Subject: Gripper for our transfer robots

We run turning and assembly lines in four plants and repair them ourselves. We need a three-jaw pneumatic parallel gripper, complete with fingers, to lift round steel parts from trays and set them in chucks. We would fit 800 a year. We aim for 350 euros each, at least 5 million cycles between overhauls, and seals that our own fitters can replace with standard ones.

The parts measure 25 to 30 mm where gripped, weigh up to 1.5 kg and are lightly oiled. Up to 25 mm of the part stands above the grip, and many have a shoulder there, 2 mm larger in diameter. We want 6 mm of travel per jaw, 295 N in all at the jaws at 6 bar, and a factor of two against slipping at rest. Centring must repeat within 0.05 mm, and a stroke may take 0.1 s.

The air is filtered, 4 to 8 bar. If it fails, the gripper alone must keep hold of a 0.3 kg part at rest. Tell us what the heavy parts need.

The gripper hangs fingers down. Limits are 550 g with fingers, 110 mm from flange to tips, a 55 mm body without hose fittings, and a 95 mm circle with the jaws open. The cells are dry but dusty: IP40.

Our adapter has three M5 screws equally spaced on a 39 mm circle, and two 4 mm dowels opposite each other on that circle, each 90 degrees from one of the screws. Some cells only allow M4 screws from the finger side. Air comes through two adapter holes on a 36 mm circle, 24 degrees either side of that same screw, each with an O-ring in an 8 mm recess; older cells use hoses with M5 fittings. Our 4 mm round magnetic switches must read open and closed.

---

**What the part asks of the grip**

The parts are oily, so I take friction as 0.1. A 1.5 kg part weighs 14.7 N, and 295 N x 0.1 = 29.5 N holds it twice over, provided that the whole force reaches the fingertips. The part stands 25 mm up between the fingers, so the tips sit well below the jaws and tilt them in their guides. That is the hard load case. The others are 8 bar in the cylinder, opening at only 4 bar, and no air at all.

**One piston or three**

Three radial cylinders, one behind each jaw, would need about 15 mm of bore for 98 N each. They don't centre anything until a further mechanism ties them together, and they triple the seals that the customer must replace. Bell cranks from a central piston do centre, but they add three pivots that wear. I choose one central piston whose rod carries a three-armed wedge. Each arm ends in a slanting T-head that runs in a slot of its jaw. Down pushes the jaws out, up pulls them in, and all three move together.

The slope settles the force. At 36 degrees from the axis, with friction 0.1 at hook and guide, each newton of push gives (cos 36 - 0.1 sin 36)/(sin 36 + 0.1 cos 36) - 0.1 = 1.02 N at the jaws. The piston travels 8.4 mm; 8.4 x tan 36 = 6.1 mm, and the hook's play takes 0.1, which leaves 6.0.

Closing air works on the rod side. A 25 mm bore less a 5.96 mm rod is 463 mm², or 278 N at 6 bar. I allow a tenth for seal friction.

**Holding on without air**

A check valve alone would lock the air in, but the customer wants the gripper itself to hold. A compression spring round the piston's boss therefore pushes toward closed. It is 23 mm across, of 2 mm wire with 4.5 active coils, at 3.9 N/mm. From 43 mm free it works at 25.2 mm closed (70 N) and 16.8 mm open (102 N), still 3.8 mm off solid.

It also helps the grip: (0.9 x 278 + 70) x 1.02 = 326 N at the closed end, where the spring is weakest. A 45 degree slope would return only 0.72 N per newton, about 230 N. A 22 mm bore would give about 265 N. Both miss 295 N.

The spring can't be much stronger, because 4 bar must still open against it: 0.9 x 196 - 102 = 74 N is left.

**Guides that take the tilt**

At 8 bar and nearly open, each jaw closes with about 150 N. The noses grip 44 mm below the middle of the guide, so the tilt is 6.6 Nm. I make the jaw's foot 12.44 mm wide in a 12.5 mm T-slot. As an upper bound, leaving out the relief that the hook's pull gives, an arm of 8 mm between the reactions puts 825 N on about 20 mm² of lip, some 40 MPa on average. Until the noses meet the work, the hook pushes the jaw's inner end up against the guide's floor. Two cheeks beside the wedge's arm therefore carry the sole inward to 6 mm from the axis, and about 11 mm of it stays in the guide when open.

The housing has a volume of about 70 cm³. In steel it would weigh 550 g, the whole allowance; in 7075 aluminium it weighs about 200 g. So the guides are cut straight into aluminium and hard anodised, with no steel inserts to buy and fit. At 800 a year I turn and mill it from bar; a casting die would have too few parts to pay for it, and the guides and bore would need cutting anyway.

Jaws and wedge are 16MnCr5, milled or turned, case hardened and ground. The faces under the hook's lips are lapped, since a wheel can't reach them. Grinding the other working faces from those keeps the quench's distortion out of the centring. Three pads on the wedge run on flat ways 8.5 mm from the axis and take the hooks' side load. The 6.2 mm rod bore then only has to seal.

**Cylinder, stops and seals**

The brass piston has a 5 mm land and a boss that meets the inner wall when open. Closed, the wedge meets the floor of the guides, and the piston stays 0.3 mm short of the rear cap. The cap is held by a DIN 472 retaining ring. At 8 bar it sees 425 N, about 8 MPa on the groove's 0.6 mm shoulder. All four seals are standard nitrile O-rings: piston, rod, rod-to-piston and cap.

A 22 mm ring magnet sits on the piston's rear end. Being smaller than the bore, it lets air past from the rear port. Brass doesn't short-circuit its field.

**Air, switches and flange**

The rear face takes the customer's M5 and dowel pattern. The M5 core holes run right through to front counterbores, so M4 screws can go in from the finger side. Two M5 side ports take hose fittings, and a drilling from the rear face meets each one for the adapter's air. Plugs close the rear pair on delivery; with adapter air they move to the side ports. A 0.1 s stroke moves 4.1 cm³ through a 2 mm hole, 13 m/s, so the holes don't choke it. Two C-grooves, 4.2 mm round, hold the switches over the magnet's whole travel. Their mouths are only 3.2 mm wide, so the switches slide in from the rear face before the gripper is bolted up. The gripper itself has no wiring.

**Fingers**

The fingers are nickel-plated C45, 8 mm thick, each on two M3 screws and two 5 mm centring sleeves, so a fitter can change one without realigning it. The noses stand on a 22 mm circle closed and 34 mm open, which clears the largest shoulder, 32 mm, by 1 mm a side. They are to get a carbide-grit face, not in the model yet, specified for a friction of at least 0.2 on oiled steel. Smooth noses, at 0.1, would hold the 1.5 kg part only about 1.7 times over at 6 bar and 1.2 times at 4 bar, because the tilt's friction in the guides takes about a quarter of the force. Above each nose is a 1.5 mm flat ledge that can hook under the shoulder, and then 28.5 mm of room up to the face disc.

**Putting it together and opening it again**

The rod seal goes in first. The jaws enter from outside and are set 8 mm out, then the wedge enters from the front and its hooks draw them in. Spring and piston follow from the rear; a fixture presses the piston down and backs the wedge while the piston screw goes in. Cap, ring, plugs, face disc and fingers close it.

For new piston and cap seals the fitter removes the retaining ring, the cap and the piston screw, using the same fixture. The rod seal and the jaws need the wedge out through the front, and that costs the bonded face disc, a plain laser-cut part. That stays open: the customer must agree to it, or the disc must be screwed on.

**Check against the brief**

- Jaw travel 6 mm: met at nominal sizes only, 6.0, with nothing to spare. Tolerances can take it below 6, so the piston's 8.4 mm must be lengthened to cover them.
- Grip 295 N at 6 bar: met by calculation level with the guides, 326 N at the weakest end. At the noses it would be missed, at near 250 N; if the customer means it there, the bore must grow.
- Factor of two against slipping: missed with smooth noses, as drawn; with the grit face, to be tested. By estimate, tilt friction leaves about three quarters of the force, near 250 N at 6 bar. At 4 bar the grit face then gives (0.9 x 185 + 70) x 1.02 x 0.75 x 0.2/14.7 = 2.5. A friction of 0.17 would be enough there, but the 0.75 is only estimated and the 0.2 not yet measured. Heavy parts and fast moves should use the ledge under the shoulder, though not every part has one. Slip at 4 bar, the centring and any marks on the parts are to be tested with the grit face before release.
- Work 25 to 30 mm, 25 mm standing up: met; 23 to 33 mm and 28.5 mm.
- 0.3 kg without air: about 0.39 kg by estimate, even at the 0.1 of smooth noses ((70 - 20 for seals) x 1.02 x 0.75 x 0.1 = 3.8 N); to be tested. Heavier parts need a double check valve in the supply.
- Opening at 4 bar: met by calculation, 74 N spare.
- Repeatability, stroke time and IP40 with the jaws open: to be tested.
- 5 million cycles: to be tested. The spring is one doubt, at 8 x 102 x 21/(π x 2³) = 680 MPa before curvature, so it is to be shot-peened and its fatigue worked out. The grit face is another: worn, it must still give a friction of 0.17 on oiled steel. If the O-rings, sliding 2 x 8.4 mm x 5 million = 84 km, or the aluminium lips wear out early, they need lip seals and steel strips.
- Mass: met, 350 + 3 x 42 = 476 g with fingers, of 550 g.
- Size: met; body 48 of 55 mm, length 98 of 110 mm, open circle 84 of 95 mm over the screw heads.
- Flange, air and switch interfaces: met in their sizes: M5 and dowels on 39 mm, M4 through 4.2 mm holes, air on 36 mm at 24 degrees, 4.2 mm grooves; the switching points are to be tested.
- Seals: all standard O-rings, but open for the rod seal, which costs a new face disc.
- 350 euros: not costed; quotes for 800 a year must settle it. Bar stock without casting tools, guides cut in the housing, standard O-rings and a retaining ring in place of a screwed cover serve it.

design.py (build123d, millimetres) builds the pieces and their assembly, and ends with product, the parts list, where each made piece names the folder of its shop programs. Its other words: bodies: what moves as one, the first standing still; joins: how the copies of a body hold; joints: a tree, each at 0 in the pose drawn; flexible: thin and springy; stops: copies that meet at the end of a range; couples: gears, screws, belts and cables; springs: their two ends; order: each copy with the way it comes from, and how far; show: about six seconds of the product at work; stands: false if it is held, hung or bolted down; mounted: what a wall, door or bench holds; part_of: the larger machine; carries: the load of its use; yearly: how many are made in a year; spec: the ratings, loads, sizes and flows of such a product; aside: pushed off its place meanwhile; drives: what moves each axis; tools: tool points with their payload.

FILE: design.py
"""Three-jaw pneumatic centring gripper with closing spring, 6 mm stroke a jaw, hanging fingers down with its jaws closed."""
import math

from build123d import *


# Threads, with their tap drills and clearance hole
M3, M3_CORE, M3_CLEAR, M5, M5_CORE = 3, 2.5, 3.4, 5, 4.2

# Housing: z = 0 is the front face, the rear face is up
BODY_D, BODY_L = 48, 59
BODY_R = BODY_D / 2
FACE_Z = 39  # front face above the finger tips
FRONT_CHAMFER, EDGE, LEAD_IN = 0.5, 0.2, 0.3
JAW_ANGLES = (90, 210, 330)
NECK_SLOT_W, GUIDE_W, GUIDE_LIP, GUIDE_FLOOR = 8, 12.5, 5.5, 14.5
LIP_CHAMFER = 0.5  # clears the root of the jaw's neck
RECESS_D, RECESS_DEPTH = 28.2, 1  # seat of the face disc
CHAMBER_D = 12  # wedge chamber
WAY_ANGLES = tuple(a - 60 for a in JAW_ANGLES)
WAY_R, WAY_W, WAY_CORNER_R = 8.5, 4.6, 3.2  # three flat ways between the T-slots guide the wedge
BORE_D, WALL_TOP, ROD_BORE_D = 25, 18.8, 6.2  # cylinder and inner wall, which only seals on the rod and stands 0.1 clear of it when coated
SPRING_SEAT_D, SPRING_SEAT_DEPTH, SPRING_SEAT_CONE_L = 23.5, 2, 1.3  # centres the spring's end coil
ROD_GROOVE_D, ROD_GROOVE_W, ROD_GROOVE_Z = 8.4, 2, 15.7  # O-ring 6 x 1.5
CAP_BORE_D, CAP_SEAT_Z, CAP_CONE_L = 26, 52.3, 0.9  # the cone stops the cap and leads the piston seal in
CLIP_GROOVE_D, CLIP_GROOVE_W, CLIP_MARGIN = 27.2, 1.3, 1.8  # DIN 472, bore 26
CLIP_TOP = BODY_L - CLIP_MARGIN

# Robot interface: M5 from the rear or ISO 4762 M4 from the front, and two ISO 8734 dowels 4 m6
MOUNT_R, MOUNT_ANGLES = 19.5, WAY_ANGLES
MOUNT_CBORE_D, MOUNT_CBORE_DEPTH = 7.5, 4.4
MOUNT_THREAD_L = 8
DOWEL_D, DOWEL_DEPTH, DOWEL_DRILL, DOWEL_DRILL_DEPTH, DOWEL_ANGLES = 4, 6, 3.8, 7, (0, 180)

# Air ports, M5 for push-in fittings: (azimuth, height)
PORT_SPREAD = 21
OPEN_PORT, CLOSE_PORT = (270 + PORT_SPREAD, BODY_L - 9), (270 - PORT_SPREAD, BODY_L - 35)
PORTS = (OPEN_PORT, CLOSE_PORT)
SPOT_D, SPOT_DEPTH = 11, 0.8
PORT_THREAD_L, PORT_DRILL_L, AIR_D = 5, 7.5, 2
# Hoseless ports, M5: each has a flat land 9.4 across for an O-ring 5 x 1.5, which lies in a recess 8 x 1.2 of the robot's adapter
REAR_PORT_R, REAR_SPREAD, REAR_THREAD_L, REAR_OVERRUN = 18, 24, 6.4, 1
REAR_PORTS = ((270 + REAR_SPREAD, OPEN_PORT[1]), (270 - REAR_SPREAD, CLOSE_PORT[1]))

# C-slots for 4 mm round magnetic switches
GROOVE_ANGLES, GROOVE_R = (313.5, 337.5), 21.5
GROOVE_D, GROOVE_MOUTH, GROOVE_L = 4.2, 3.2, 39.5
DRILL_POINT = 140  # the round of the groove ends in the drill's point

# Jaw: x runs out from the gripper's axis, z as in the housing
GUIDE_PLAY, NECK_PLAY = 0.06, 0.2  # the hard coat takes the guide's play down to 0.035
FOOT_W, POST_W = GUIDE_W - GUIDE_PLAY, NECK_SLOT_W - NECK_PLAY
FOOT_SHOULDER, FOOT_SOLE = GUIDE_LIP + GUIDE_PLAY / 2, GUIDE_FLOOR - GUIDE_PLAY / 2
POST_IN, POST_OUT, POST_H, JAW_CHAMFER = 17.5, 24.5, 9, 0.3
JAW_STEP_R = RECESS_D / 2 + 0.3  # the jaw's face follows the rim of the disc
JAW_NOSE, JAW_STEP_Z = 2.6, RECESS_DEPTH + 0.3  # the nose runs above the disc
CHEEK_X, CHANNEL_W = 6, 7  # two cheeks carry the sole inward beside the wedge's arm; 11 of it stay in the guide when open
SCREW_PITCH, SCREW_FROM_TIP = 8, 4
SCREW_Z = (SCREW_FROM_TIP - POST_H, SCREW_FROM_TIP + SCREW_PITCH - POST_H)
FOOT_LEAD_IN, FOOT_LEAD_L = 1.2, 4.4  # the foot tapers toward its nose
ROOT_R = 0.5  # neck, post and cheeks are rounded at their roots for the quench
JAW_THREAD_L, JAW_DRILL_L = 7.5, 9.5  # the blind hole
SEAT_D, JAW_SEAT_DEPTH, FINGER_SEAT_DEPTH = 5, 2, 1.6  # 5 H7 for the centring sleeves
SEAT_PILOT_D, SEAT_PILOT_DEPTH = SEAT_D - 0.2, FINGER_SEAT_DEPTH + 0.6  # room for the reamer's lead in the finger

# Wedge hook: a T-head of the wedge runs in a slanting T-slot of each jaw
WEDGE_ANGLE, RAMP_HEEL = 36, 10.7
HOOK_LIP, HOOK_SLOT_T, HOOK_SLOT_W, HOOK_MOUTH_W = 2, 2.5, 6, 3.2
HOOK_PLAY, ARM_W, ARM_NECK_W = 0.08, 5.6, 2.8  # head and slot are ground to size after hardening
HEAD_LAND_W, HEAD_RELIEF = 2.4, 0.25  # the head's back bears on a land, where the wheel reaches the slot's floor between the lips
HOOK_ENTRY, HOOK_LEAD_IN = 1, 0.4  # a ramp at the slot's entry lets the head push its jaw into line; head and lips are chamfered
HOOK_ENTRY_Z = JAW_STEP_Z + HOOK_ENTRY
WEDGE_D, WEDGE_T = 31, 4.5
PAD_R = WAY_R - GUIDE_PLAY / 2  # three ground pads run on the housing's ways and take the hooks' side load off the rod
NOTCH_D, NOTCH_X, NOTCH_Y = 6, 8.5, 4.8  # room for the jaws' cheeks between arms and pads
WEDGE_Z = GUIDE_FLOOR - WEDGE_T  # closed, the wedge stops on the floor of the guides
TRAVEL = 8.4  # of the piston
SLOPE = math.tan(math.radians(WEDGE_ANGLE))
STROKE = TRAVEL * SLOPE  # 6 of it is left at the jaw after the hook's play
HOOK_ENTRY_X = RAMP_HEEL - (GUIDE_FLOOR - HOOK_ENTRY_Z) * SLOPE + (HOOK_LIP + HOOK_SLOT_T) / math.cos(math.radians(WEDGE_ANGLE))
SOCKET_D, SOCKET_PLAY = 6, 0.04  # the rod's seat in the piston
ROD_D, ROD_TIP_L = SOCKET_D - SOCKET_PLAY, 0.6
ROD_RELIEF_D, ROD_RELIEF_W, ROD_RELIEF_RAMP, ROD_ROOT_R = 5.6, 1, 0.4, 0.4
ROD_THREAD_L, ROD_DRILL_L = 7.5, 9.5

# Rear cap: z = 0 is its inner face
CAP_D, CAP_T, CAP_HUB_D, CAP_H = CAP_BORE_D - 0.1, 4.5, 12, 7.2
CAP_GROOVE_D, CAP_GROOVE_W, CAP_GROOVE_Z = 23.6, 2, 1.5  # O-ring 23 x 1.5
CLIP_T, CLIP_W, CLIP_LUG, CLIP_EYE_D, CLIP_GAP = 1.2, 2.8, 3.8, 2, 4  # DIN 472 26 x 1.2
CAP_Z = CLIP_TOP - CLIP_T - CAP_T

# Piston: z = 0 is the end of its boss, which stops on the inner wall
PISTON_Z = WALL_TOP + TRAVEL
CAP_GAP = 0.3  # the piston never touches the cap, which therefore goes in free of the spring
PISTON_L = CAP_Z - CAP_GAP - PISTON_Z
PISTON_D, LAND_L, BOSS_D, BOSS_L, BOSS_CHAMFER = BORE_D - 0.1, 5, 18.6, 16.8, 0.5
PISTON_GROOVE_D, PISTON_GROOVE_W = 21.5, 2.5  # O-ring 21 x 2, squeezed 12 per cent
PISTON_GROOVE_Z = BOSS_L + (LAND_L - PISTON_GROOVE_W) / 2
SOCKET_DEPTH, PISTON_WEB, PISTON_CBORE_D = 7, 6, 6
SOCKET_GROOVE_D, SOCKET_GROOVE_W, SOCKET_GROOVE_Z = 7.5, 1.3, 2.5  # O-ring 6 x 1
MAGNET_D, MAGNET_BORE, MAGNET_T = 22, 12, 2
SPIGOT_D = MAGNET_BORE - 0.2
WEDGE_L = PISTON_Z + SOCKET_DEPTH - WEDGE_Z

# Closing spring, ends ground: 3.9 N/mm, 70 N with the jaws closed and 102 N open, where it is 3.8 off solid; the seals take about 20 N of that
# The piston's boss and the seat in the inner wall keep its coils 0.45 or more off the cylinder
SPRING_D, SPRING_WIRE, SPRING_COILS, SPRING_FREE = 23, 2, 4.5, 43
SPRING_L = PISTON_Z + BOSS_L - WALL_TOP

# Face disc, bonded in its recess, and centring sleeve
DISC_D, DISC_T = RECESS_D - 0.2, 1.5
SLEEVE_D, SLEEVE_BORE, SLEEVE_L = SEAT_D - 0.01, 3.2, 3.4  # 5 h7

# Finger: x as on the jaw, z = 0 is its tip
FINGER_L, FINGER_T, FINGER_OUT = 53.5, 8, 32.5
FINGER_STEP = FACE_Z - POST_H - 0.2
NOSE_X, NOSE_H, NOSE_BEVEL, THROAT_R, HEEL_BEVEL = 11, 10, 2, 5, 7  # the noses stand on a circle of 22 to 34, and grip work of 23 to 33
EYE_D, EYE_X, EYE_Z = 7, 23, 9.5

# Bought screws and O-rings
HEAD_D, HEAD_H, M3_KEY, M5_KEY = 5.5, 3, 2.5, 2.5
FINGER_SCREW_L, PISTON_SCREW_L, PLUG_L, PLUG_SUNK = 14, 12, 5, 0.2
PISTON_RING, ROD_RING, SOCKET_RING, CAP_RING = (21, 2), (6, 1.5), (6, 1), (23, 1.5)

UP, DOWN = (Align.CENTER, Align.CENTER, Align.MIN), (Align.CENTER, Align.CENTER, Align.MAX)


def polar(r, angle, z=0):
    return (r * math.cos(math.radians(angle)), r * math.sin(math.radians(angle)), z)


def radial_plane(r, angle, z):
    """Looks outward at that azimuth; its y is the gripper's axis."""
    return Plane(polar(r, angle, z), x_dir=polar(1, angle + 90), z_dir=polar(1, angle))


def ramp_plane(z0=0):
    """Section of the hook: x leaves the jaw's ramp at right angles, z runs along the slope. z0 is the piece's origin in the housing."""
    a = math.radians(WEDGE_ANGLE)
    return Plane((RAMP_HEEL, 0, GUIDE_FLOOR - z0), x_dir=(math.cos(a), 0, -math.sin(a)), z_dir=(math.sin(a), 0, math.cos(a)))


def ramp_z(x):
    """Height of the jaw's ramp, x from the axis."""
    return GUIDE_FLOOR - (RAMP_HEEL - x) / SLOPE


def groove(inner_d, outer_d, z, width):
    """Half section of a turned groove, taken out of the sketch that is open."""
    with Locations((inner_d / 2, z)):
        Rectangle((outer_d - inner_d) / 2, width, align=Align.MIN, mode=Mode.SUBTRACT)


def make_housing():
    with BuildPart() as housing:
        with BuildSketch(Plane.XZ):
            Polygon((RECESS_D / 2 + EDGE, 0), (BODY_R - FRONT_CHAMFER, 0), (BODY_R, FRONT_CHAMFER), (BODY_R, BODY_L - EDGE), (BODY_R - EDGE, BODY_L),
                    (CAP_BORE_D / 2 + LEAD_IN, BODY_L), (CAP_BORE_D / 2, BODY_L - 2 * LEAD_IN), (CAP_BORE_D / 2, CAP_SEAT_Z),
                    (BORE_D / 2, CAP_SEAT_Z - CAP_CONE_L), (BORE_D / 2, WALL_TOP + SPRING_SEAT_DEPTH + SPRING_SEAT_CONE_L),
                    (SPRING_SEAT_D / 2, WALL_TOP + SPRING_SEAT_DEPTH), (SPRING_SEAT_D / 2, WALL_TOP), (ROD_BORE_D / 2, WALL_TOP),
                    (ROD_BORE_D / 2, GUIDE_FLOOR + LEAD_IN), (ROD_BORE_D / 2 + LEAD_IN, GUIDE_FLOOR), (CHAMBER_D / 2, GUIDE_FLOOR),
                    (CHAMBER_D / 2, RECESS_DEPTH + LEAD_IN), (CHAMBER_D / 2 + LEAD_IN, RECESS_DEPTH), (RECESS_D / 2, RECESS_DEPTH), (RECESS_D / 2, EDGE), align=None)
            groove(0, CLIP_GROOVE_D, CLIP_TOP - CLIP_GROOVE_W, CLIP_GROOVE_W)
            with Locations((CAP_BORE_D / 2, CLIP_TOP - CLIP_GROOVE_W)):  # leads the cap seal past the groove
                RegularPolygon(LEAD_IN, 4, mode=Mode.SUBTRACT)
            groove(0, ROD_GROOVE_D, ROD_GROOVE_Z, ROD_GROOVE_W)
        revolve(axis=Axis.Z)

        # T-slots of the jaws
        with BuildSketch([radial_plane(0, a, 0) for a in JAW_ANGLES]):
            Rectangle(NECK_SLOT_W, GUIDE_FLOOR, align=(Align.CENTER, Align.MIN))
            with GridLocations(NECK_SLOT_W, 0, 2, 1):
                RegularPolygon(EDGE, 4)
            with Locations((0, GUIDE_LIP)):
                Rectangle(GUIDE_W, GUIDE_FLOOR - GUIDE_LIP, align=(Align.CENTER, Align.MIN))
                with GridLocations(NECK_SLOT_W, 0, 2, 1):
                    RegularPolygon(LIP_CHAMFER, 4)
        extrude(amount=BODY_D, mode=Mode.SUBTRACT)

        # Ways of the wedge, with their lead-ins
        ways = [Plane(polar(WAY_R - WAY_CORNER_R, a, RECESS_DEPTH), x_dir=polar(1, a + 90), z_dir=(0, 0, 1)) for a in WAY_ANGLES]
        with BuildSketch(ways):
            SlotCenterToCenter(WAY_W, 2 * WAY_CORNER_R)
        extrude(amount=GUIDE_FLOOR - RECESS_DEPTH, mode=Mode.SUBTRACT)
        with BuildSketch(ways):
            SlotCenterToCenter(WAY_W, 2 * (WAY_CORNER_R + LEAD_IN))
        extrude(amount=2 * LEAD_IN, taper=45, mode=Mode.SUBTRACT)

        # Mounting holes and dowel holes
        with Locations([Plane(polar(MOUNT_R, a), z_dir=(0, 0, -1)) for a in MOUNT_ANGLES]):
            CounterSinkHole(MOUNT_CBORE_D / 2, MOUNT_CBORE_D / 2 + EDGE, MOUNT_CBORE_DEPTH, 90)
            Hole(M5_CORE / 2, BODY_L)
        with Locations([polar(MOUNT_R, a, BODY_L) for a in MOUNT_ANGLES]):
            CounterSinkHole(M5 / 2, M5 / 2 + EDGE, MOUNT_THREAD_L, 90)
        with Locations([polar(MOUNT_R, a, BODY_L) for a in DOWEL_ANGLES]):
            CounterSinkHole(DOWEL_D / 2, DOWEL_D / 2 + LEAD_IN, DOWEL_DEPTH, 90)
            Hole(DOWEL_DRILL / 2, DOWEL_DRILL_DEPTH)

        # Side ports, each met by a drilling from the rear face
        for angle, z in PORTS:
            with Locations(radial_plane(BODY_R - SPOT_DEPTH, angle, z)):
                Cylinder(SPOT_D / 2, 2 * SPOT_DEPTH, align=UP, mode=Mode.SUBTRACT)
                CounterSinkHole(M5 / 2, M5 / 2 + EDGE, PORT_THREAD_L, 90)
                Hole(M5_CORE / 2, PORT_DRILL_L)
                Hole(AIR_D / 2, BODY_R - BORE_D / 2)
        for angle, z in REAR_PORTS:
            with Locations(polar(REAR_PORT_R, angle, BODY_L)):
                Hole(M5 / 2, REAR_THREAD_L)
                Hole(M5_CORE / 2, BODY_L - z + REAR_OVERRUN)

        # Switch grooves
        with Locations([polar(GROOVE_R, a, BODY_L) for a in GROOVE_ANGLES]):
            Hole(GROOVE_D / 2, GROOVE_L)
            with Locations((0, 0, -GROOVE_L)):
                Cone(0, GROOVE_D / 2, GROOVE_D / 2 / math.tan(math.radians(DRILL_POINT / 2)), align=DOWN, mode=Mode.SUBTRACT)
        with BuildSketch([radial_plane(GROOVE_R, a, BODY_L) for a in GROOVE_ANGLES]):
            SlotOverall(2 * GROOVE_L, GROOVE_MOUTH, rotation=90)
        extrude(amount=BODY_R - GROOVE_R, mode=Mode.SUBTRACT)
    return housing.part


def make_jaw():
    with BuildPart() as jaw:
        with BuildSketch(Plane.YZ.offset(JAW_NOSE)) as section:
            with Locations((0, FOOT_SOLE)):
                Rectangle(FOOT_W, FOOT_SOLE - FOOT_SHOULDER, align=(Align.CENTER, Align.MAX))
                Rectangle(POST_W, FOOT_SOLE + POST_H, align=(Align.CENTER, Align.MAX))
            fillet(section.vertices().sort_by_distance((0, FOOT_SHOULDER, 0))[:2], ROOT_R)
        extrude(amount=POST_OUT - JAW_NOSE)
        with BuildSketch(Plane.XZ) as front:
            Polygon((0, -POST_H), (POST_IN, -POST_H), (POST_IN, 0), (0, 0), align=None)
            fillet(front.vertices().sort_by_distance((POST_IN, 0, 0))[0], ROOT_R)
        extrude(amount=FOOT_W, both=True, mode=Mode.SUBTRACT)
        Cylinder(JAW_STEP_R, JAW_STEP_Z, align=UP, mode=Mode.SUBTRACT)
        chamfer(jaw.edges().group_by(Axis.X)[-1] + jaw.edges().group_by(Axis.Z)[0].sort_by(Axis.X)[:-1], JAW_CHAMFER)

        # Lead-ins of the foot
        with BuildSketch():
            Polygon((JAW_NOSE, FOOT_W / 2 - FOOT_LEAD_IN), (JAW_NOSE + FOOT_LEAD_L, FOOT_W / 2), (JAW_NOSE, FOOT_W / 2), align=None)
            mirror(about=Plane.XZ)
        extrude(amount=GUIDE_FLOOR, mode=Mode.SUBTRACT)

        # Nose: the ramp up to the cheeks, their chamfered heels, and the entry of the hook
        with BuildSketch(Plane.XZ):
            Polygon((JAW_NOSE, ramp_z(JAW_NOSE)), (CHEEK_X, ramp_z(CHEEK_X)), (CHEEK_X, FOOT_SOLE - JAW_CHAMFER),
                    (CHEEK_X + JAW_CHAMFER, FOOT_SOLE), (JAW_NOSE, FOOT_SOLE), align=None)
            Polygon((0, JAW_STEP_Z), (HOOK_ENTRY_X + HOOK_ENTRY, JAW_STEP_Z), (HOOK_ENTRY_X, HOOK_ENTRY_Z), (0, HOOK_ENTRY_Z), align=None)
        extrude(amount=FOOT_W, both=True, mode=Mode.SUBTRACT)

        # Channel between the cheeks, and the slanting T-slot with the lead-ins of its lips
        with BuildSketch(ramp_plane()):
            RectangleRounded(RAMP_HEEL, CHANNEL_W, ROOT_R, align=(Align.MAX, Align.CENTER))
            Rectangle(HOOK_LIP, HOOK_MOUTH_W, align=(Align.MIN, Align.CENTER))
            with Locations((HOOK_LIP, 0)):
                Rectangle(HOOK_SLOT_T, HOOK_SLOT_W, align=(Align.MIN, Align.CENTER))
        extrude(amount=2 * GUIDE_FLOOR, both=True, mode=Mode.SUBTRACT)
        with BuildSketch(Plane.YZ):
            with Locations((0, HOOK_ENTRY_Z)):
                RegularPolygon(HOOK_MOUTH_W / 2 + HOOK_LEAD_IN, 4)
        extrude(amount=HOOK_ENTRY_X - HOOK_SLOT_T, mode=Mode.SUBTRACT)

        # Finger fixing: 2 x M3 behind 5 H7 seats; the hole in the post runs through
        through, blind = (radial_plane(POST_OUT, 0, z) for z in SCREW_Z)
        with Locations(through, blind):
            CounterSinkHole(SEAT_D / 2, SEAT_D / 2 + EDGE, JAW_SEAT_DEPTH, 90)
            Hole(M3 / 2, JAW_THREAD_L)
        with Locations(blind):
            Hole(M3_CORE / 2, JAW_DRILL_L)
        with Locations(Plane((POST_IN, 0, SCREW_Z[0]), z_dir=(-1, 0, 0))):
            CounterSinkHole(M3 / 2, M3 / 2 + EDGE, POST_OUT - POST_IN, 90)
    return jaw.part


def make_wedge():
    with BuildPart() as wedge:
        # Three arms, and between them three guide pads
        with BuildSketch():
            with PolarLocations(0, len(JAW_ANGLES)):
                Rectangle(WEDGE_D, ARM_W, align=(Align.MIN, Align.CENTER))
            with PolarLocations(0, len(WAY_ANGLES), WAY_ANGLES[0] - JAW_ANGLES[0]):
                Rectangle(PAD_R, 2 * NOTCH_Y, align=(Align.MIN, Align.CENTER))
            Circle(WEDGE_D / 2, mode=Mode.INTERSECT)
            with PolarLocations(0, len(JAW_ANGLES)):
                with Locations((NOTCH_X, NOTCH_Y), (NOTCH_X, -NOTCH_Y)):
                    Circle(NOTCH_D / 2, mode=Mode.SUBTRACT)
        extrude(amount=WEDGE_T)
        chamfer(wedge.edges().group_by(Axis.Z)[-1], HOOK_LEAD_IN)

        # Each arm ends in a slanting T-head
        with BuildSketch([Plane(Rot(Z=a - JAW_ANGLES[0]) * ramp_plane(WEDGE_Z).location) for a in JAW_ANGLES]):
            with Locations((HOOK_LIP + HOOK_SLOT_T - HOOK_PLAY / 2, 0)):
                Rectangle(WEDGE_T, 2 * ARM_W, align=(Align.MIN, Align.CENTER))
                with GridLocations(0, HEAD_LAND_W + ARM_W / 2, 1, 2):
                    Rectangle(2 * HEAD_RELIEF, ARM_W / 2)
            with Locations([(HOOK_LIP + HOOK_PLAY / 2, side * (ARM_NECK_W + ARM_W) / 2) for side in (-1, 1)]):
                Rectangle(HOOK_SLOT_T, ARM_W, align=(Align.MAX, Align.CENTER))
        extrude(amount=2 * WEDGE_T, both=True, mode=Mode.SUBTRACT)

        # Piston rod, with a grinding relief at its root and a lead-in for the seals
        with BuildSketch(Plane.XZ):
            Polygon((0, WEDGE_T), (ROD_RELIEF_D / 2, WEDGE_T), (ROD_RELIEF_D / 2, WEDGE_T + ROD_RELIEF_W - ROD_RELIEF_RAMP), (ROD_D / 2, WEDGE_T + ROD_RELIEF_W),
                    (ROD_D / 2, WEDGE_L - ROD_TIP_L), (ROD_D / 2 - LEAD_IN, WEDGE_L), (0, WEDGE_L), align=None)
        revolve(axis=Axis.Z)
        fillet(wedge.edges().filter_by(GeomType.CIRCLE).sort_by_distance((0, 0, WEDGE_T))[0], ROD_ROOT_R)
        with Locations((0, 0, WEDGE_L)):
            CounterSinkHole(M3 / 2, M3 / 2 + EDGE, ROD_THREAD_L, 90)
            Hole(M3_CORE / 2, ROD_DRILL_L)
    return wedge.part


def make_piston():
    land_end = BOSS_L + LAND_L
    with BuildPart() as piston:
        with BuildSketch(Plane.XZ):
            Polygon((0, 0), (BOSS_D / 2 - BOSS_CHAMFER, 0), (BOSS_D / 2, BOSS_CHAMFER), (BOSS_D / 2, BOSS_L),
                    (PISTON_D / 2 - LEAD_IN, BOSS_L), (PISTON_D / 2, BOSS_L + LEAD_IN), (PISTON_D / 2, land_end - LEAD_IN), (PISTON_D / 2 - LEAD_IN, land_end),
                    (SPIGOT_D / 2, land_end), (SPIGOT_D / 2, PISTON_L - LEAD_IN), (SPIGOT_D / 2 - LEAD_IN, PISTON_L), (0, PISTON_L), align=None)
            groove(PISTON_GROOVE_D, BORE_D, PISTON_GROOVE_Z, PISTON_GROOVE_W)
            groove(0, SOCKET_GROOVE_D, SOCKET_GROOVE_Z, SOCKET_GROOVE_W)
        revolve(axis=Axis.Z)
        with Locations(Plane((0, 0, 0), z_dir=(0, 0, -1))):
            CounterSinkHole(SOCKET_D / 2, SOCKET_D / 2 + LEAD_IN, SOCKET_DEPTH, 90)
        with Locations((0, 0, PISTON_L)):
            CounterSinkHole(PISTON_CBORE_D / 2, PISTON_CBORE_D / 2 + LEAD_IN, PISTON_L - SOCKET_DEPTH - PISTON_WEB, 90)
            Hole(M3_CLEAR / 2, PISTON_L)
    return piston.part


def make_rear_cap():
    with BuildPart() as cap:
        with BuildSketch(Plane.XZ):
            Polygon((0, 0), ((CAP_D - CAP_BORE_D + BORE_D) / 2, 0), (CAP_D / 2, CAP_CONE_L), (CAP_D / 2, CAP_T - EDGE), (CAP_D / 2 - EDGE, CAP_T),
                    (CAP_HUB_D / 2, CAP_T), (CAP_HUB_D / 2, CAP_H - LEAD_IN), (CAP_HUB_D / 2 - LEAD_IN, CAP_H), (0, CAP_H), align=None)
            groove(CAP_GROOVE_D, CAP_BORE_D, CAP_GROOVE_Z, CAP_GROOVE_W)
        revolve(axis=Axis.Z)
    return cap.part


def make_face_disc():
    with BuildPart() as disc:
        with BuildSketch():
            Circle(DISC_D / 2)
        extrude(amount=DISC_T)
    return disc.part


def make_closing_spring():
    with BuildPart() as spring:
        with BuildSketch():
            Circle(SPRING_D / 2)
            Circle(SPRING_D / 2 - SPRING_WIRE, mode=Mode.SUBTRACT)
        extrude(amount=SPRING_L)
    return spring.part


def make_centring_sleeve():
    with BuildPart() as sleeve:
        Cylinder(SLEEVE_D / 2, SLEEVE_L, align=UP)
        chamfer(sleeve.edges().filter_by(GeomType.CIRCLE), LEAD_IN)
        Hole(SLEEVE_BORE / 2)
    return sleeve.part


def make_finger():
    with BuildPart() as finger:
        with BuildSketch(Plane.XZ) as outline:
            Polygon((NOSE_X, 0), (FINGER_OUT - HEEL_BEVEL, 0), (FINGER_OUT, HEEL_BEVEL), (FINGER_OUT, FINGER_L),
                    (POST_IN, FINGER_L), (POST_IN, NOSE_H), (NOSE_X, NOSE_H), align=None)
            fillet(outline.vertices().sort_by_distance((POST_IN, NOSE_H, 0))[0], THROAT_R)
            with Locations((EYE_X, EYE_Z)):
                Circle(EYE_D / 2, mode=Mode.SUBTRACT)
        extrude(amount=FINGER_T / 2, both=True)
        chamfer(finger.faces().filter_by(Axis.Y).edges(), EDGE)

        # Bevels of the gripping nose
        with BuildSketch():
            with Locations([(NOSE_X, side * FINGER_T / 2) for side in (-1, 1)]):
                RegularPolygon(NOSE_BEVEL, 4)
        extrude(amount=NOSE_H + THROAT_R, mode=Mode.SUBTRACT)

        # Step for the jaw's post, with the sleeve seats
        with BuildSketch(Plane.XZ):
            with Locations((POST_OUT, FINGER_STEP)):
                Rectangle(POST_OUT, FINGER_L, align=(Align.MAX, Align.MIN))
        extrude(amount=FINGER_T, both=True, mode=Mode.SUBTRACT)
        with Locations([Plane((POST_OUT, 0, FACE_Z + z), z_dir=(-1, 0, 0)) for z in SCREW_Z]):
            CounterSinkHole(SEAT_D / 2, SEAT_D / 2 + EDGE, FINGER_SEAT_DEPTH, 90)
            Hole(SEAT_PILOT_D / 2, SEAT_PILOT_DEPTH)
            Hole(M3_CLEAR / 2, FINGER_OUT - POST_OUT)
    return finger.part


def make_cap_screw(length):
    """ISO 4762 M3."""
    with BuildPart() as screw:
        Cylinder(HEAD_D / 2, HEAD_H, align=UP)
        fillet(screw.edges().sort_by(Axis.Z)[-1], LEAD_IN)
        Cylinder(M3 / 2, length, align=DOWN)
        chamfer(screw.edges().sort_by(Axis.Z)[0], LEAD_IN)
        with BuildSketch(Plane.XY.offset(HEAD_H)):
            RegularPolygon(M3_KEY / 2, 6, major_radius=False)
        extrude(amount=-0.55 * HEAD_H, mode=Mode.SUBTRACT)
    return screw.part


def make_port_plug():
    """ISO 4026 M5."""
    with BuildPart() as plug:
        Cylinder(M5 / 2, PLUG_L, align=DOWN)
        chamfer(plug.edges().sort_by(Axis.Z)[0], 2 * LEAD_IN)
        with BuildSketch():
            RegularPolygon(M5_KEY / 2, 6, major_radius=False)
        extrude(amount=-0.4 * PLUG_L, mode=Mode.SUBTRACT)
    return plug.part


def make_o_ring(bore, cord):
    with BuildPart() as ring:
        Torus((bore + cord) / 2, cord / 2)
    return ring.part


def make_ring_magnet():
    with BuildPart() as magnet:
        Cylinder(MAGNET_D / 2, MAGNET_T, align=UP)
        Hole(MAGNET_BORE / 2)
    return magnet.part


def make_retaining_ring():
    """DIN 472, as it sits in its groove."""
    outer, lug_r = CLIP_GROOVE_D / 2, CLIP_LUG / 2
    eyes = [polar(outer - CLIP_LUG / 2 - 2 * LEAD_IN, side * math.degrees((CLIP_GAP / 2 + lug_r) / (outer - CLIP_LUG / 2)))[:2] for side in (-1, 1)]
    with BuildPart() as ring:
        with BuildSketch():
            Circle(outer)
            with Locations((CLIP_W / 6, 0)):
                Circle(outer - CLIP_W * 5 / 6, mode=Mode.SUBTRACT)
            with Locations(eyes):
                Circle(lug_r)
                Circle(CLIP_EYE_D / 2, mode=Mode.SUBTRACT)
            Rectangle(CLIP_GROOVE_D, CLIP_GAP, align=(Align.MIN, Align.CENTER), mode=Mode.SUBTRACT)
        extrude(amount=CLIP_T)
    return ring.part


def on_axis(z):
    """A place on the gripper's axis, z above the housing's front face."""
    return Location((0, 0, FACE_Z + z))


if __name__ == "__main__":
    jaw, finger, sleeve, finger_screw, plug = make_jaw(), make_finger(), make_centring_sleeve(), make_cap_screw(FINGER_SCREW_L), make_port_plug()
    assembly = Compound(children=[
        on_axis(0) * make_housing(),  # Housing-1
        on_axis(ROD_GROOVE_Z + ROD_GROOVE_W / 2) * make_o_ring(*ROD_RING),  # Rod seal-1
        *[on_axis(0) * Rot(Z=a) * jaw for a in JAW_ANGLES],  # Jaw
        on_axis(WEDGE_Z) * Rot(Z=JAW_ANGLES[0]) * make_wedge(),  # Wedge-1
        on_axis(WALL_TOP) * make_closing_spring(),  # Closing spring-1
        on_axis(PISTON_Z) * make_piston(),  # Piston-1
        on_axis(PISTON_Z + PISTON_GROOVE_Z + PISTON_GROOVE_W / 2) * make_o_ring(*PISTON_RING),  # Piston seal-1
        on_axis(PISTON_Z + SOCKET_GROOVE_Z + SOCKET_GROOVE_W / 2) * make_o_ring(*SOCKET_RING),  # Socket seal-1
        on_axis(PISTON_Z + BOSS_L + LAND_L) * make_ring_magnet(),  # Ring magnet-1
        on_axis(PISTON_Z + SOCKET_DEPTH + PISTON_WEB) * make_cap_screw(PISTON_SCREW_L),  # Piston screw-1
        on_axis(CAP_Z) * make_rear_cap(),  # Rear cap-1
        on_axis(CAP_Z + CAP_GROOVE_Z + CAP_GROOVE_W / 2) * make_o_ring(*CAP_RING),  # Cap seal-1
        on_axis(CLIP_TOP - CLIP_T) * Rot(Z=90) * make_retaining_ring(),  # Retaining ring-1
        *[on_axis(BODY_L - PLUG_SUNK) * Pos(polar(REAR_PORT_R, a)) * plug for a, _ in REAR_PORTS],  # Port plug
        on_axis(RECESS_DEPTH - DISC_T) * make_face_disc(),  # Face disc-1
        *[radial_plane(POST_OUT - JAW_SEAT_DEPTH, a, FACE_Z + z).location * sleeve for a in JAW_ANGLES for z in SCREW_Z],  # Centring sleeve
        *[Rot(Z=a) * finger for a in JAW_ANGLES],  # Finger
        *[radial_plane(FINGER_OUT, a, FACE_Z + z).location * finger_screw for a in JAW_ANGLES for z in SCREW_Z],  # Finger screw
    ])

# Supply: filtered air, 4 to 8 bar, from a 5/2 valve outside. The rear side port opens, the front one closes.
# Without air the spring keeps about a fifth of the grip; to hold the full payload then, the supply takes a double check valve.
# Guides, ways and hooks are packed with high-pressure grease for life, and the cylinder and its seals with pneumatic grease.
# There is no wiring: the magnet works the customer's 24 V switches in the two grooves.
BAR, MOST_BAR, STROKE_SECONDS = 6, 8, 0.05  # the stroke's time is an estimate
GRIP_NEWTONS, PAYLOAD_KG = 295, 1.5
GRIPPER_GRAMS, FINGER_GRAMS = 350, 42
ANNULUS = math.pi / 4 * (BORE_D ** 2 - ROD_D ** 2)
JAWS = [(n, [round(v, 6) for v in polar(1, a)]) for n, a in enumerate(JAW_ANGLES, 1)]
FRONT, REAR = [0, 0, -1], [0, 0, 1]
PUSH = round(ANNULUS * BAR / 10)

product = {
    "name": "Three-jaw pneumatic parallel gripper",
    "yearly": 800,
    "pieces": {
        "Housing": {"folder": "housing", "material": "aluminium 7075-T6", "finish": "#38373d anodised aluminium"},
        "Jaw": {"folder": "jaw", "material": "case-hardening steel 16MnCr5", "finish": "#c8c2bd steel"},
        "Wedge": {"folder": "wedge", "material": "case-hardening steel 16MnCr5", "finish": "steel"},
        "Piston": {"folder": "piston", "material": "brass C360", "finish": "brass"},
        "Closing spring": {"folder": "closing_spring", "material": "spring steel", "finish": "steel"},
        "Rear cap": {"folder": "rear_cap", "material": "aluminium 6061-T6", "finish": "anodised aluminium"},
        "Face disc": {"folder": "face_disc", "material": "stainless steel 304", "finish": "#c4c0bd stainless steel"},
        "Centring sleeve": {"folder": "centring_sleeve", "material": "bearing steel 100Cr6", "finish": "steel"},
        "Finger": {"folder": "finger", "material": "steel C45", "finish": "#d8cfc7 nickel"},
        "Finger screw": {"bought": f"ISO4762 M3x{FINGER_SCREW_L}", "finish": "#dad6d1 stainless steel"},
        "Piston screw": {"bought": f"ISO4762 M3x{PISTON_SCREW_L}"},
        "Port plug": {"bought": f"ISO4026 M5x{PLUG_L}"},
        **{name: {"bought": f"ORING {bore}x{cord}", "material": "rubber NBR"}
           for name, (bore, cord) in (("Piston seal", PISTON_RING), ("Rod seal", ROD_RING), ("Socket seal", SOCKET_RING), ("Cap seal", CAP_RING))},
        "Ring magnet": {"bought": f"NdFeB ring magnet {MAGNET_D} x {MAGNET_BORE} x {MAGNET_T}, axial", "finish": "nickel", "grams": 5},
        "Retaining ring": {"bought": f"DIN 472 retaining ring (circlip) {CAP_BORE_D} x {CLIP_T}", "material": "spring steel", "finish": "blackened steel", "grams": 1.6, "flexible": True},
    },
    "bodies": {
        "housing": ["Housing-1"],
        "piston": ["Piston-1", "Wedge-1", "Piston seal-1", "Socket seal-1", "Ring magnet-1", "Piston screw-1"],
        **{f"jaw {n}": [f"Jaw-{n}", f"Finger-{n}", *(f"{name}-{k}" for name in ("Centring sleeve", "Finger screw") for k in (2 * n - 1, 2 * n))] for n, _ in JAWS},
    },
    "joins": [
        ["Ring magnet-1", "Piston-1", "glue"], ["Face disc-1", "Housing-1", "glue"], ["Retaining ring-1", "Housing-1", "snap"],
        ["Piston screw-1", "Wedge-1", "glue"], ["Port plug-1", "Housing-1", "glue"], ["Port plug-2", "Housing-1", "glue"],
        *([f"Finger screw-{k}", f"Jaw-{n}", "glue"] for n, _ in JAWS for k in (2 * n - 1, 2 * n)),
    ],
    "joints": [
        {"name": "piston", "type": "slide", "on": "housing", "moves": "piston", "at": [0, 0, FACE_Z + WALL_TOP], "axis": FRONT, "range": [0, TRAVEL]},
        *({"name": f"jaw {n}", "type": "slide", "on": "housing", "moves": f"jaw {n}", "axis": out, "range": [0, round(STROKE, 2)],
           "at": list(polar(POST_IN, JAW_ANGLES[n - 1], FACE_Z + (GUIDE_LIP + GUIDE_FLOOR) / 2))} for n, out in JAWS),
    ],
    # Each jaw is driven by its slanting hook, and trails it by 0.05 either way; ratio and range leave that play out
    "couples": [{"follows": f"jaw {n}", "drive": "piston", "ratio": SLOPE, "between": [f"Jaw-{n}", "Wedge-1"]} for n, _ in JAWS],
    "stops": [{"joint": "piston", "at": 0, "between": ["Wedge-1", "Housing-1"]}, {"joint": "piston", "at": TRAVEL, "between": ["Piston-1", "Housing-1"]}],
    "springs": [{"copy": "Closing spring-1", "from": ["housing", [0, 0, FACE_Z + WALL_TOP]], "to": ["piston", [0, 0, FACE_Z + WALL_TOP + SPRING_L]]}],
    "drives": [{"joint": "piston", "by": ["Housing-1", "Piston-1"], "rated": PUSH, "peak": round(ANNULUS * MOST_BAR / 10), "speed": round(TRAVEL / STROKE_SECONDS)}],
    "tools": [{"on": "Finger-1", "at": [0, NOSE_X, NOSE_H / 2], "payload_kg": PAYLOAD_KG}],
    "order": [
        {"put": ["Housing-1"]},
        {"put": ["Rod seal-1"], "from": FRONT, "travel": 25},
        *({"put": [f"Jaw-{n}"], "from": out, "travel": 30} for n, out in JAWS),
        # The jaws are set 8 out, to within 1. The ways centre the wedge, its heads push the jaws into line on their entry ramps,
        # and the hooks draw them in as the wedge goes home; here they are pushed clear
        {"put": ["Wedge-1"], "from": FRONT, "travel": 55, "aside": {f"Jaw-{n}": [v * (WEDGE_D / 2 - JAW_NOSE + 0.5) for v in out] for n, out in JAWS}},
        # The spring goes in at its free length, and a fixture backs the wedge and presses on the piston's spigot until the screw is in
        {"put": ["Closing spring-1"], "from": REAR, "travel": 45},
        {"group": "piston", "steps": [
            {"put": ["Piston-1"]},
            {"put": ["Socket seal-1"], "from": FRONT, "travel": 10},
            {"put": ["Piston seal-1"], "from": REAR, "travel": 12},
            {"put": ["Ring magnet-1"], "from": REAR, "travel": 10}]},
        {"put": ["@piston"], "from": REAR, "travel": 35},
        {"put": ["Piston screw-1"], "from": REAR, "travel": 35},
        {"group": "cap", "steps": [{"put": ["Rear cap-1"]}, {"put": ["Cap seal-1"], "from": FRONT, "travel": 10}]},
        {"put": ["@cap"], "from": REAR, "travel": 15},
        {"put": ["Retaining ring-1"], "from": REAR, "travel": 10},
        {"put": ["Port plug-1", "Port plug-2"], "from": REAR, "travel": 10},
        {"put": ["Face disc-1"], "from": FRONT, "travel": 20},
        *(step for n, out in JAWS for step in (
            {"put": [f"Centring sleeve-{2 * n - 1}", f"Centring sleeve-{2 * n}"], "from": out, "travel": 10},
            {"put": [f"Finger-{n}"], "from": out, "travel": 20},
            {"put": [f"Finger screw-{2 * n - 1}", f"Finger screw-{2 * n}"], "from": out, "travel": 20})),
    ],
    "show": [{"move": {"piston": TRAVEL}, "seconds": 1.5}, {"move": {"piston": TRAVEL / 3}, "seconds": 1.5},
             {"move": {"piston": TRAVEL}, "seconds": 1.5}, {"move": {"piston": 0}, "seconds": 1.5}],
    "stands": False,
    "mounted": ["Housing-1"],
    "part_of": "handling robot",
    "carries": [{"on": [f"Finger-{n}" for n, _ in JAWS], "newtons": round(9.81 * PAYLOAD_KG)}],
    "spec": {
        "grams": GRIPPER_GRAMS + len(JAWS) * FINGER_GRAMS,
        "ip": 40,
        "mates": [["Housing-1", "M5"], ["Housing-1", f"PCD {2 * MOUNT_R:g}"]],
        "work": [{"drive": "piston", "by": "fluid", "out": "jaw 1", "travel": round(STROKE), "newtons": GRIP_NEWTONS, "rated": PUSH}],
        "loads": [{"in": "Housing-1", "bar": MOST_BAR},
                  *({"on": f"Finger-{n}", "newtons": round(GRIP_NEWTONS / len(JAWS)), "way": out, "at": list(polar(NOSE_X, JAW_ANGLES[n - 1], NOSE_H / 2))} for n, out in JAWS)],
        # From each side port into its chamber of the cylinder; the piston seal keeps the two apart
        "flows": [{"of": "air", "bar": BAR, "bore": AIR_D, "open": {"piston": TRAVEL / 2},
                   "in": list(polar(BODY_R - SPOT_DEPTH - 1, angle, FACE_Z + z)), "out": list(polar(SPIGOT_D / 2 + 2, angle, FACE_Z + z))} for angle, z in PORTS],
    },
}
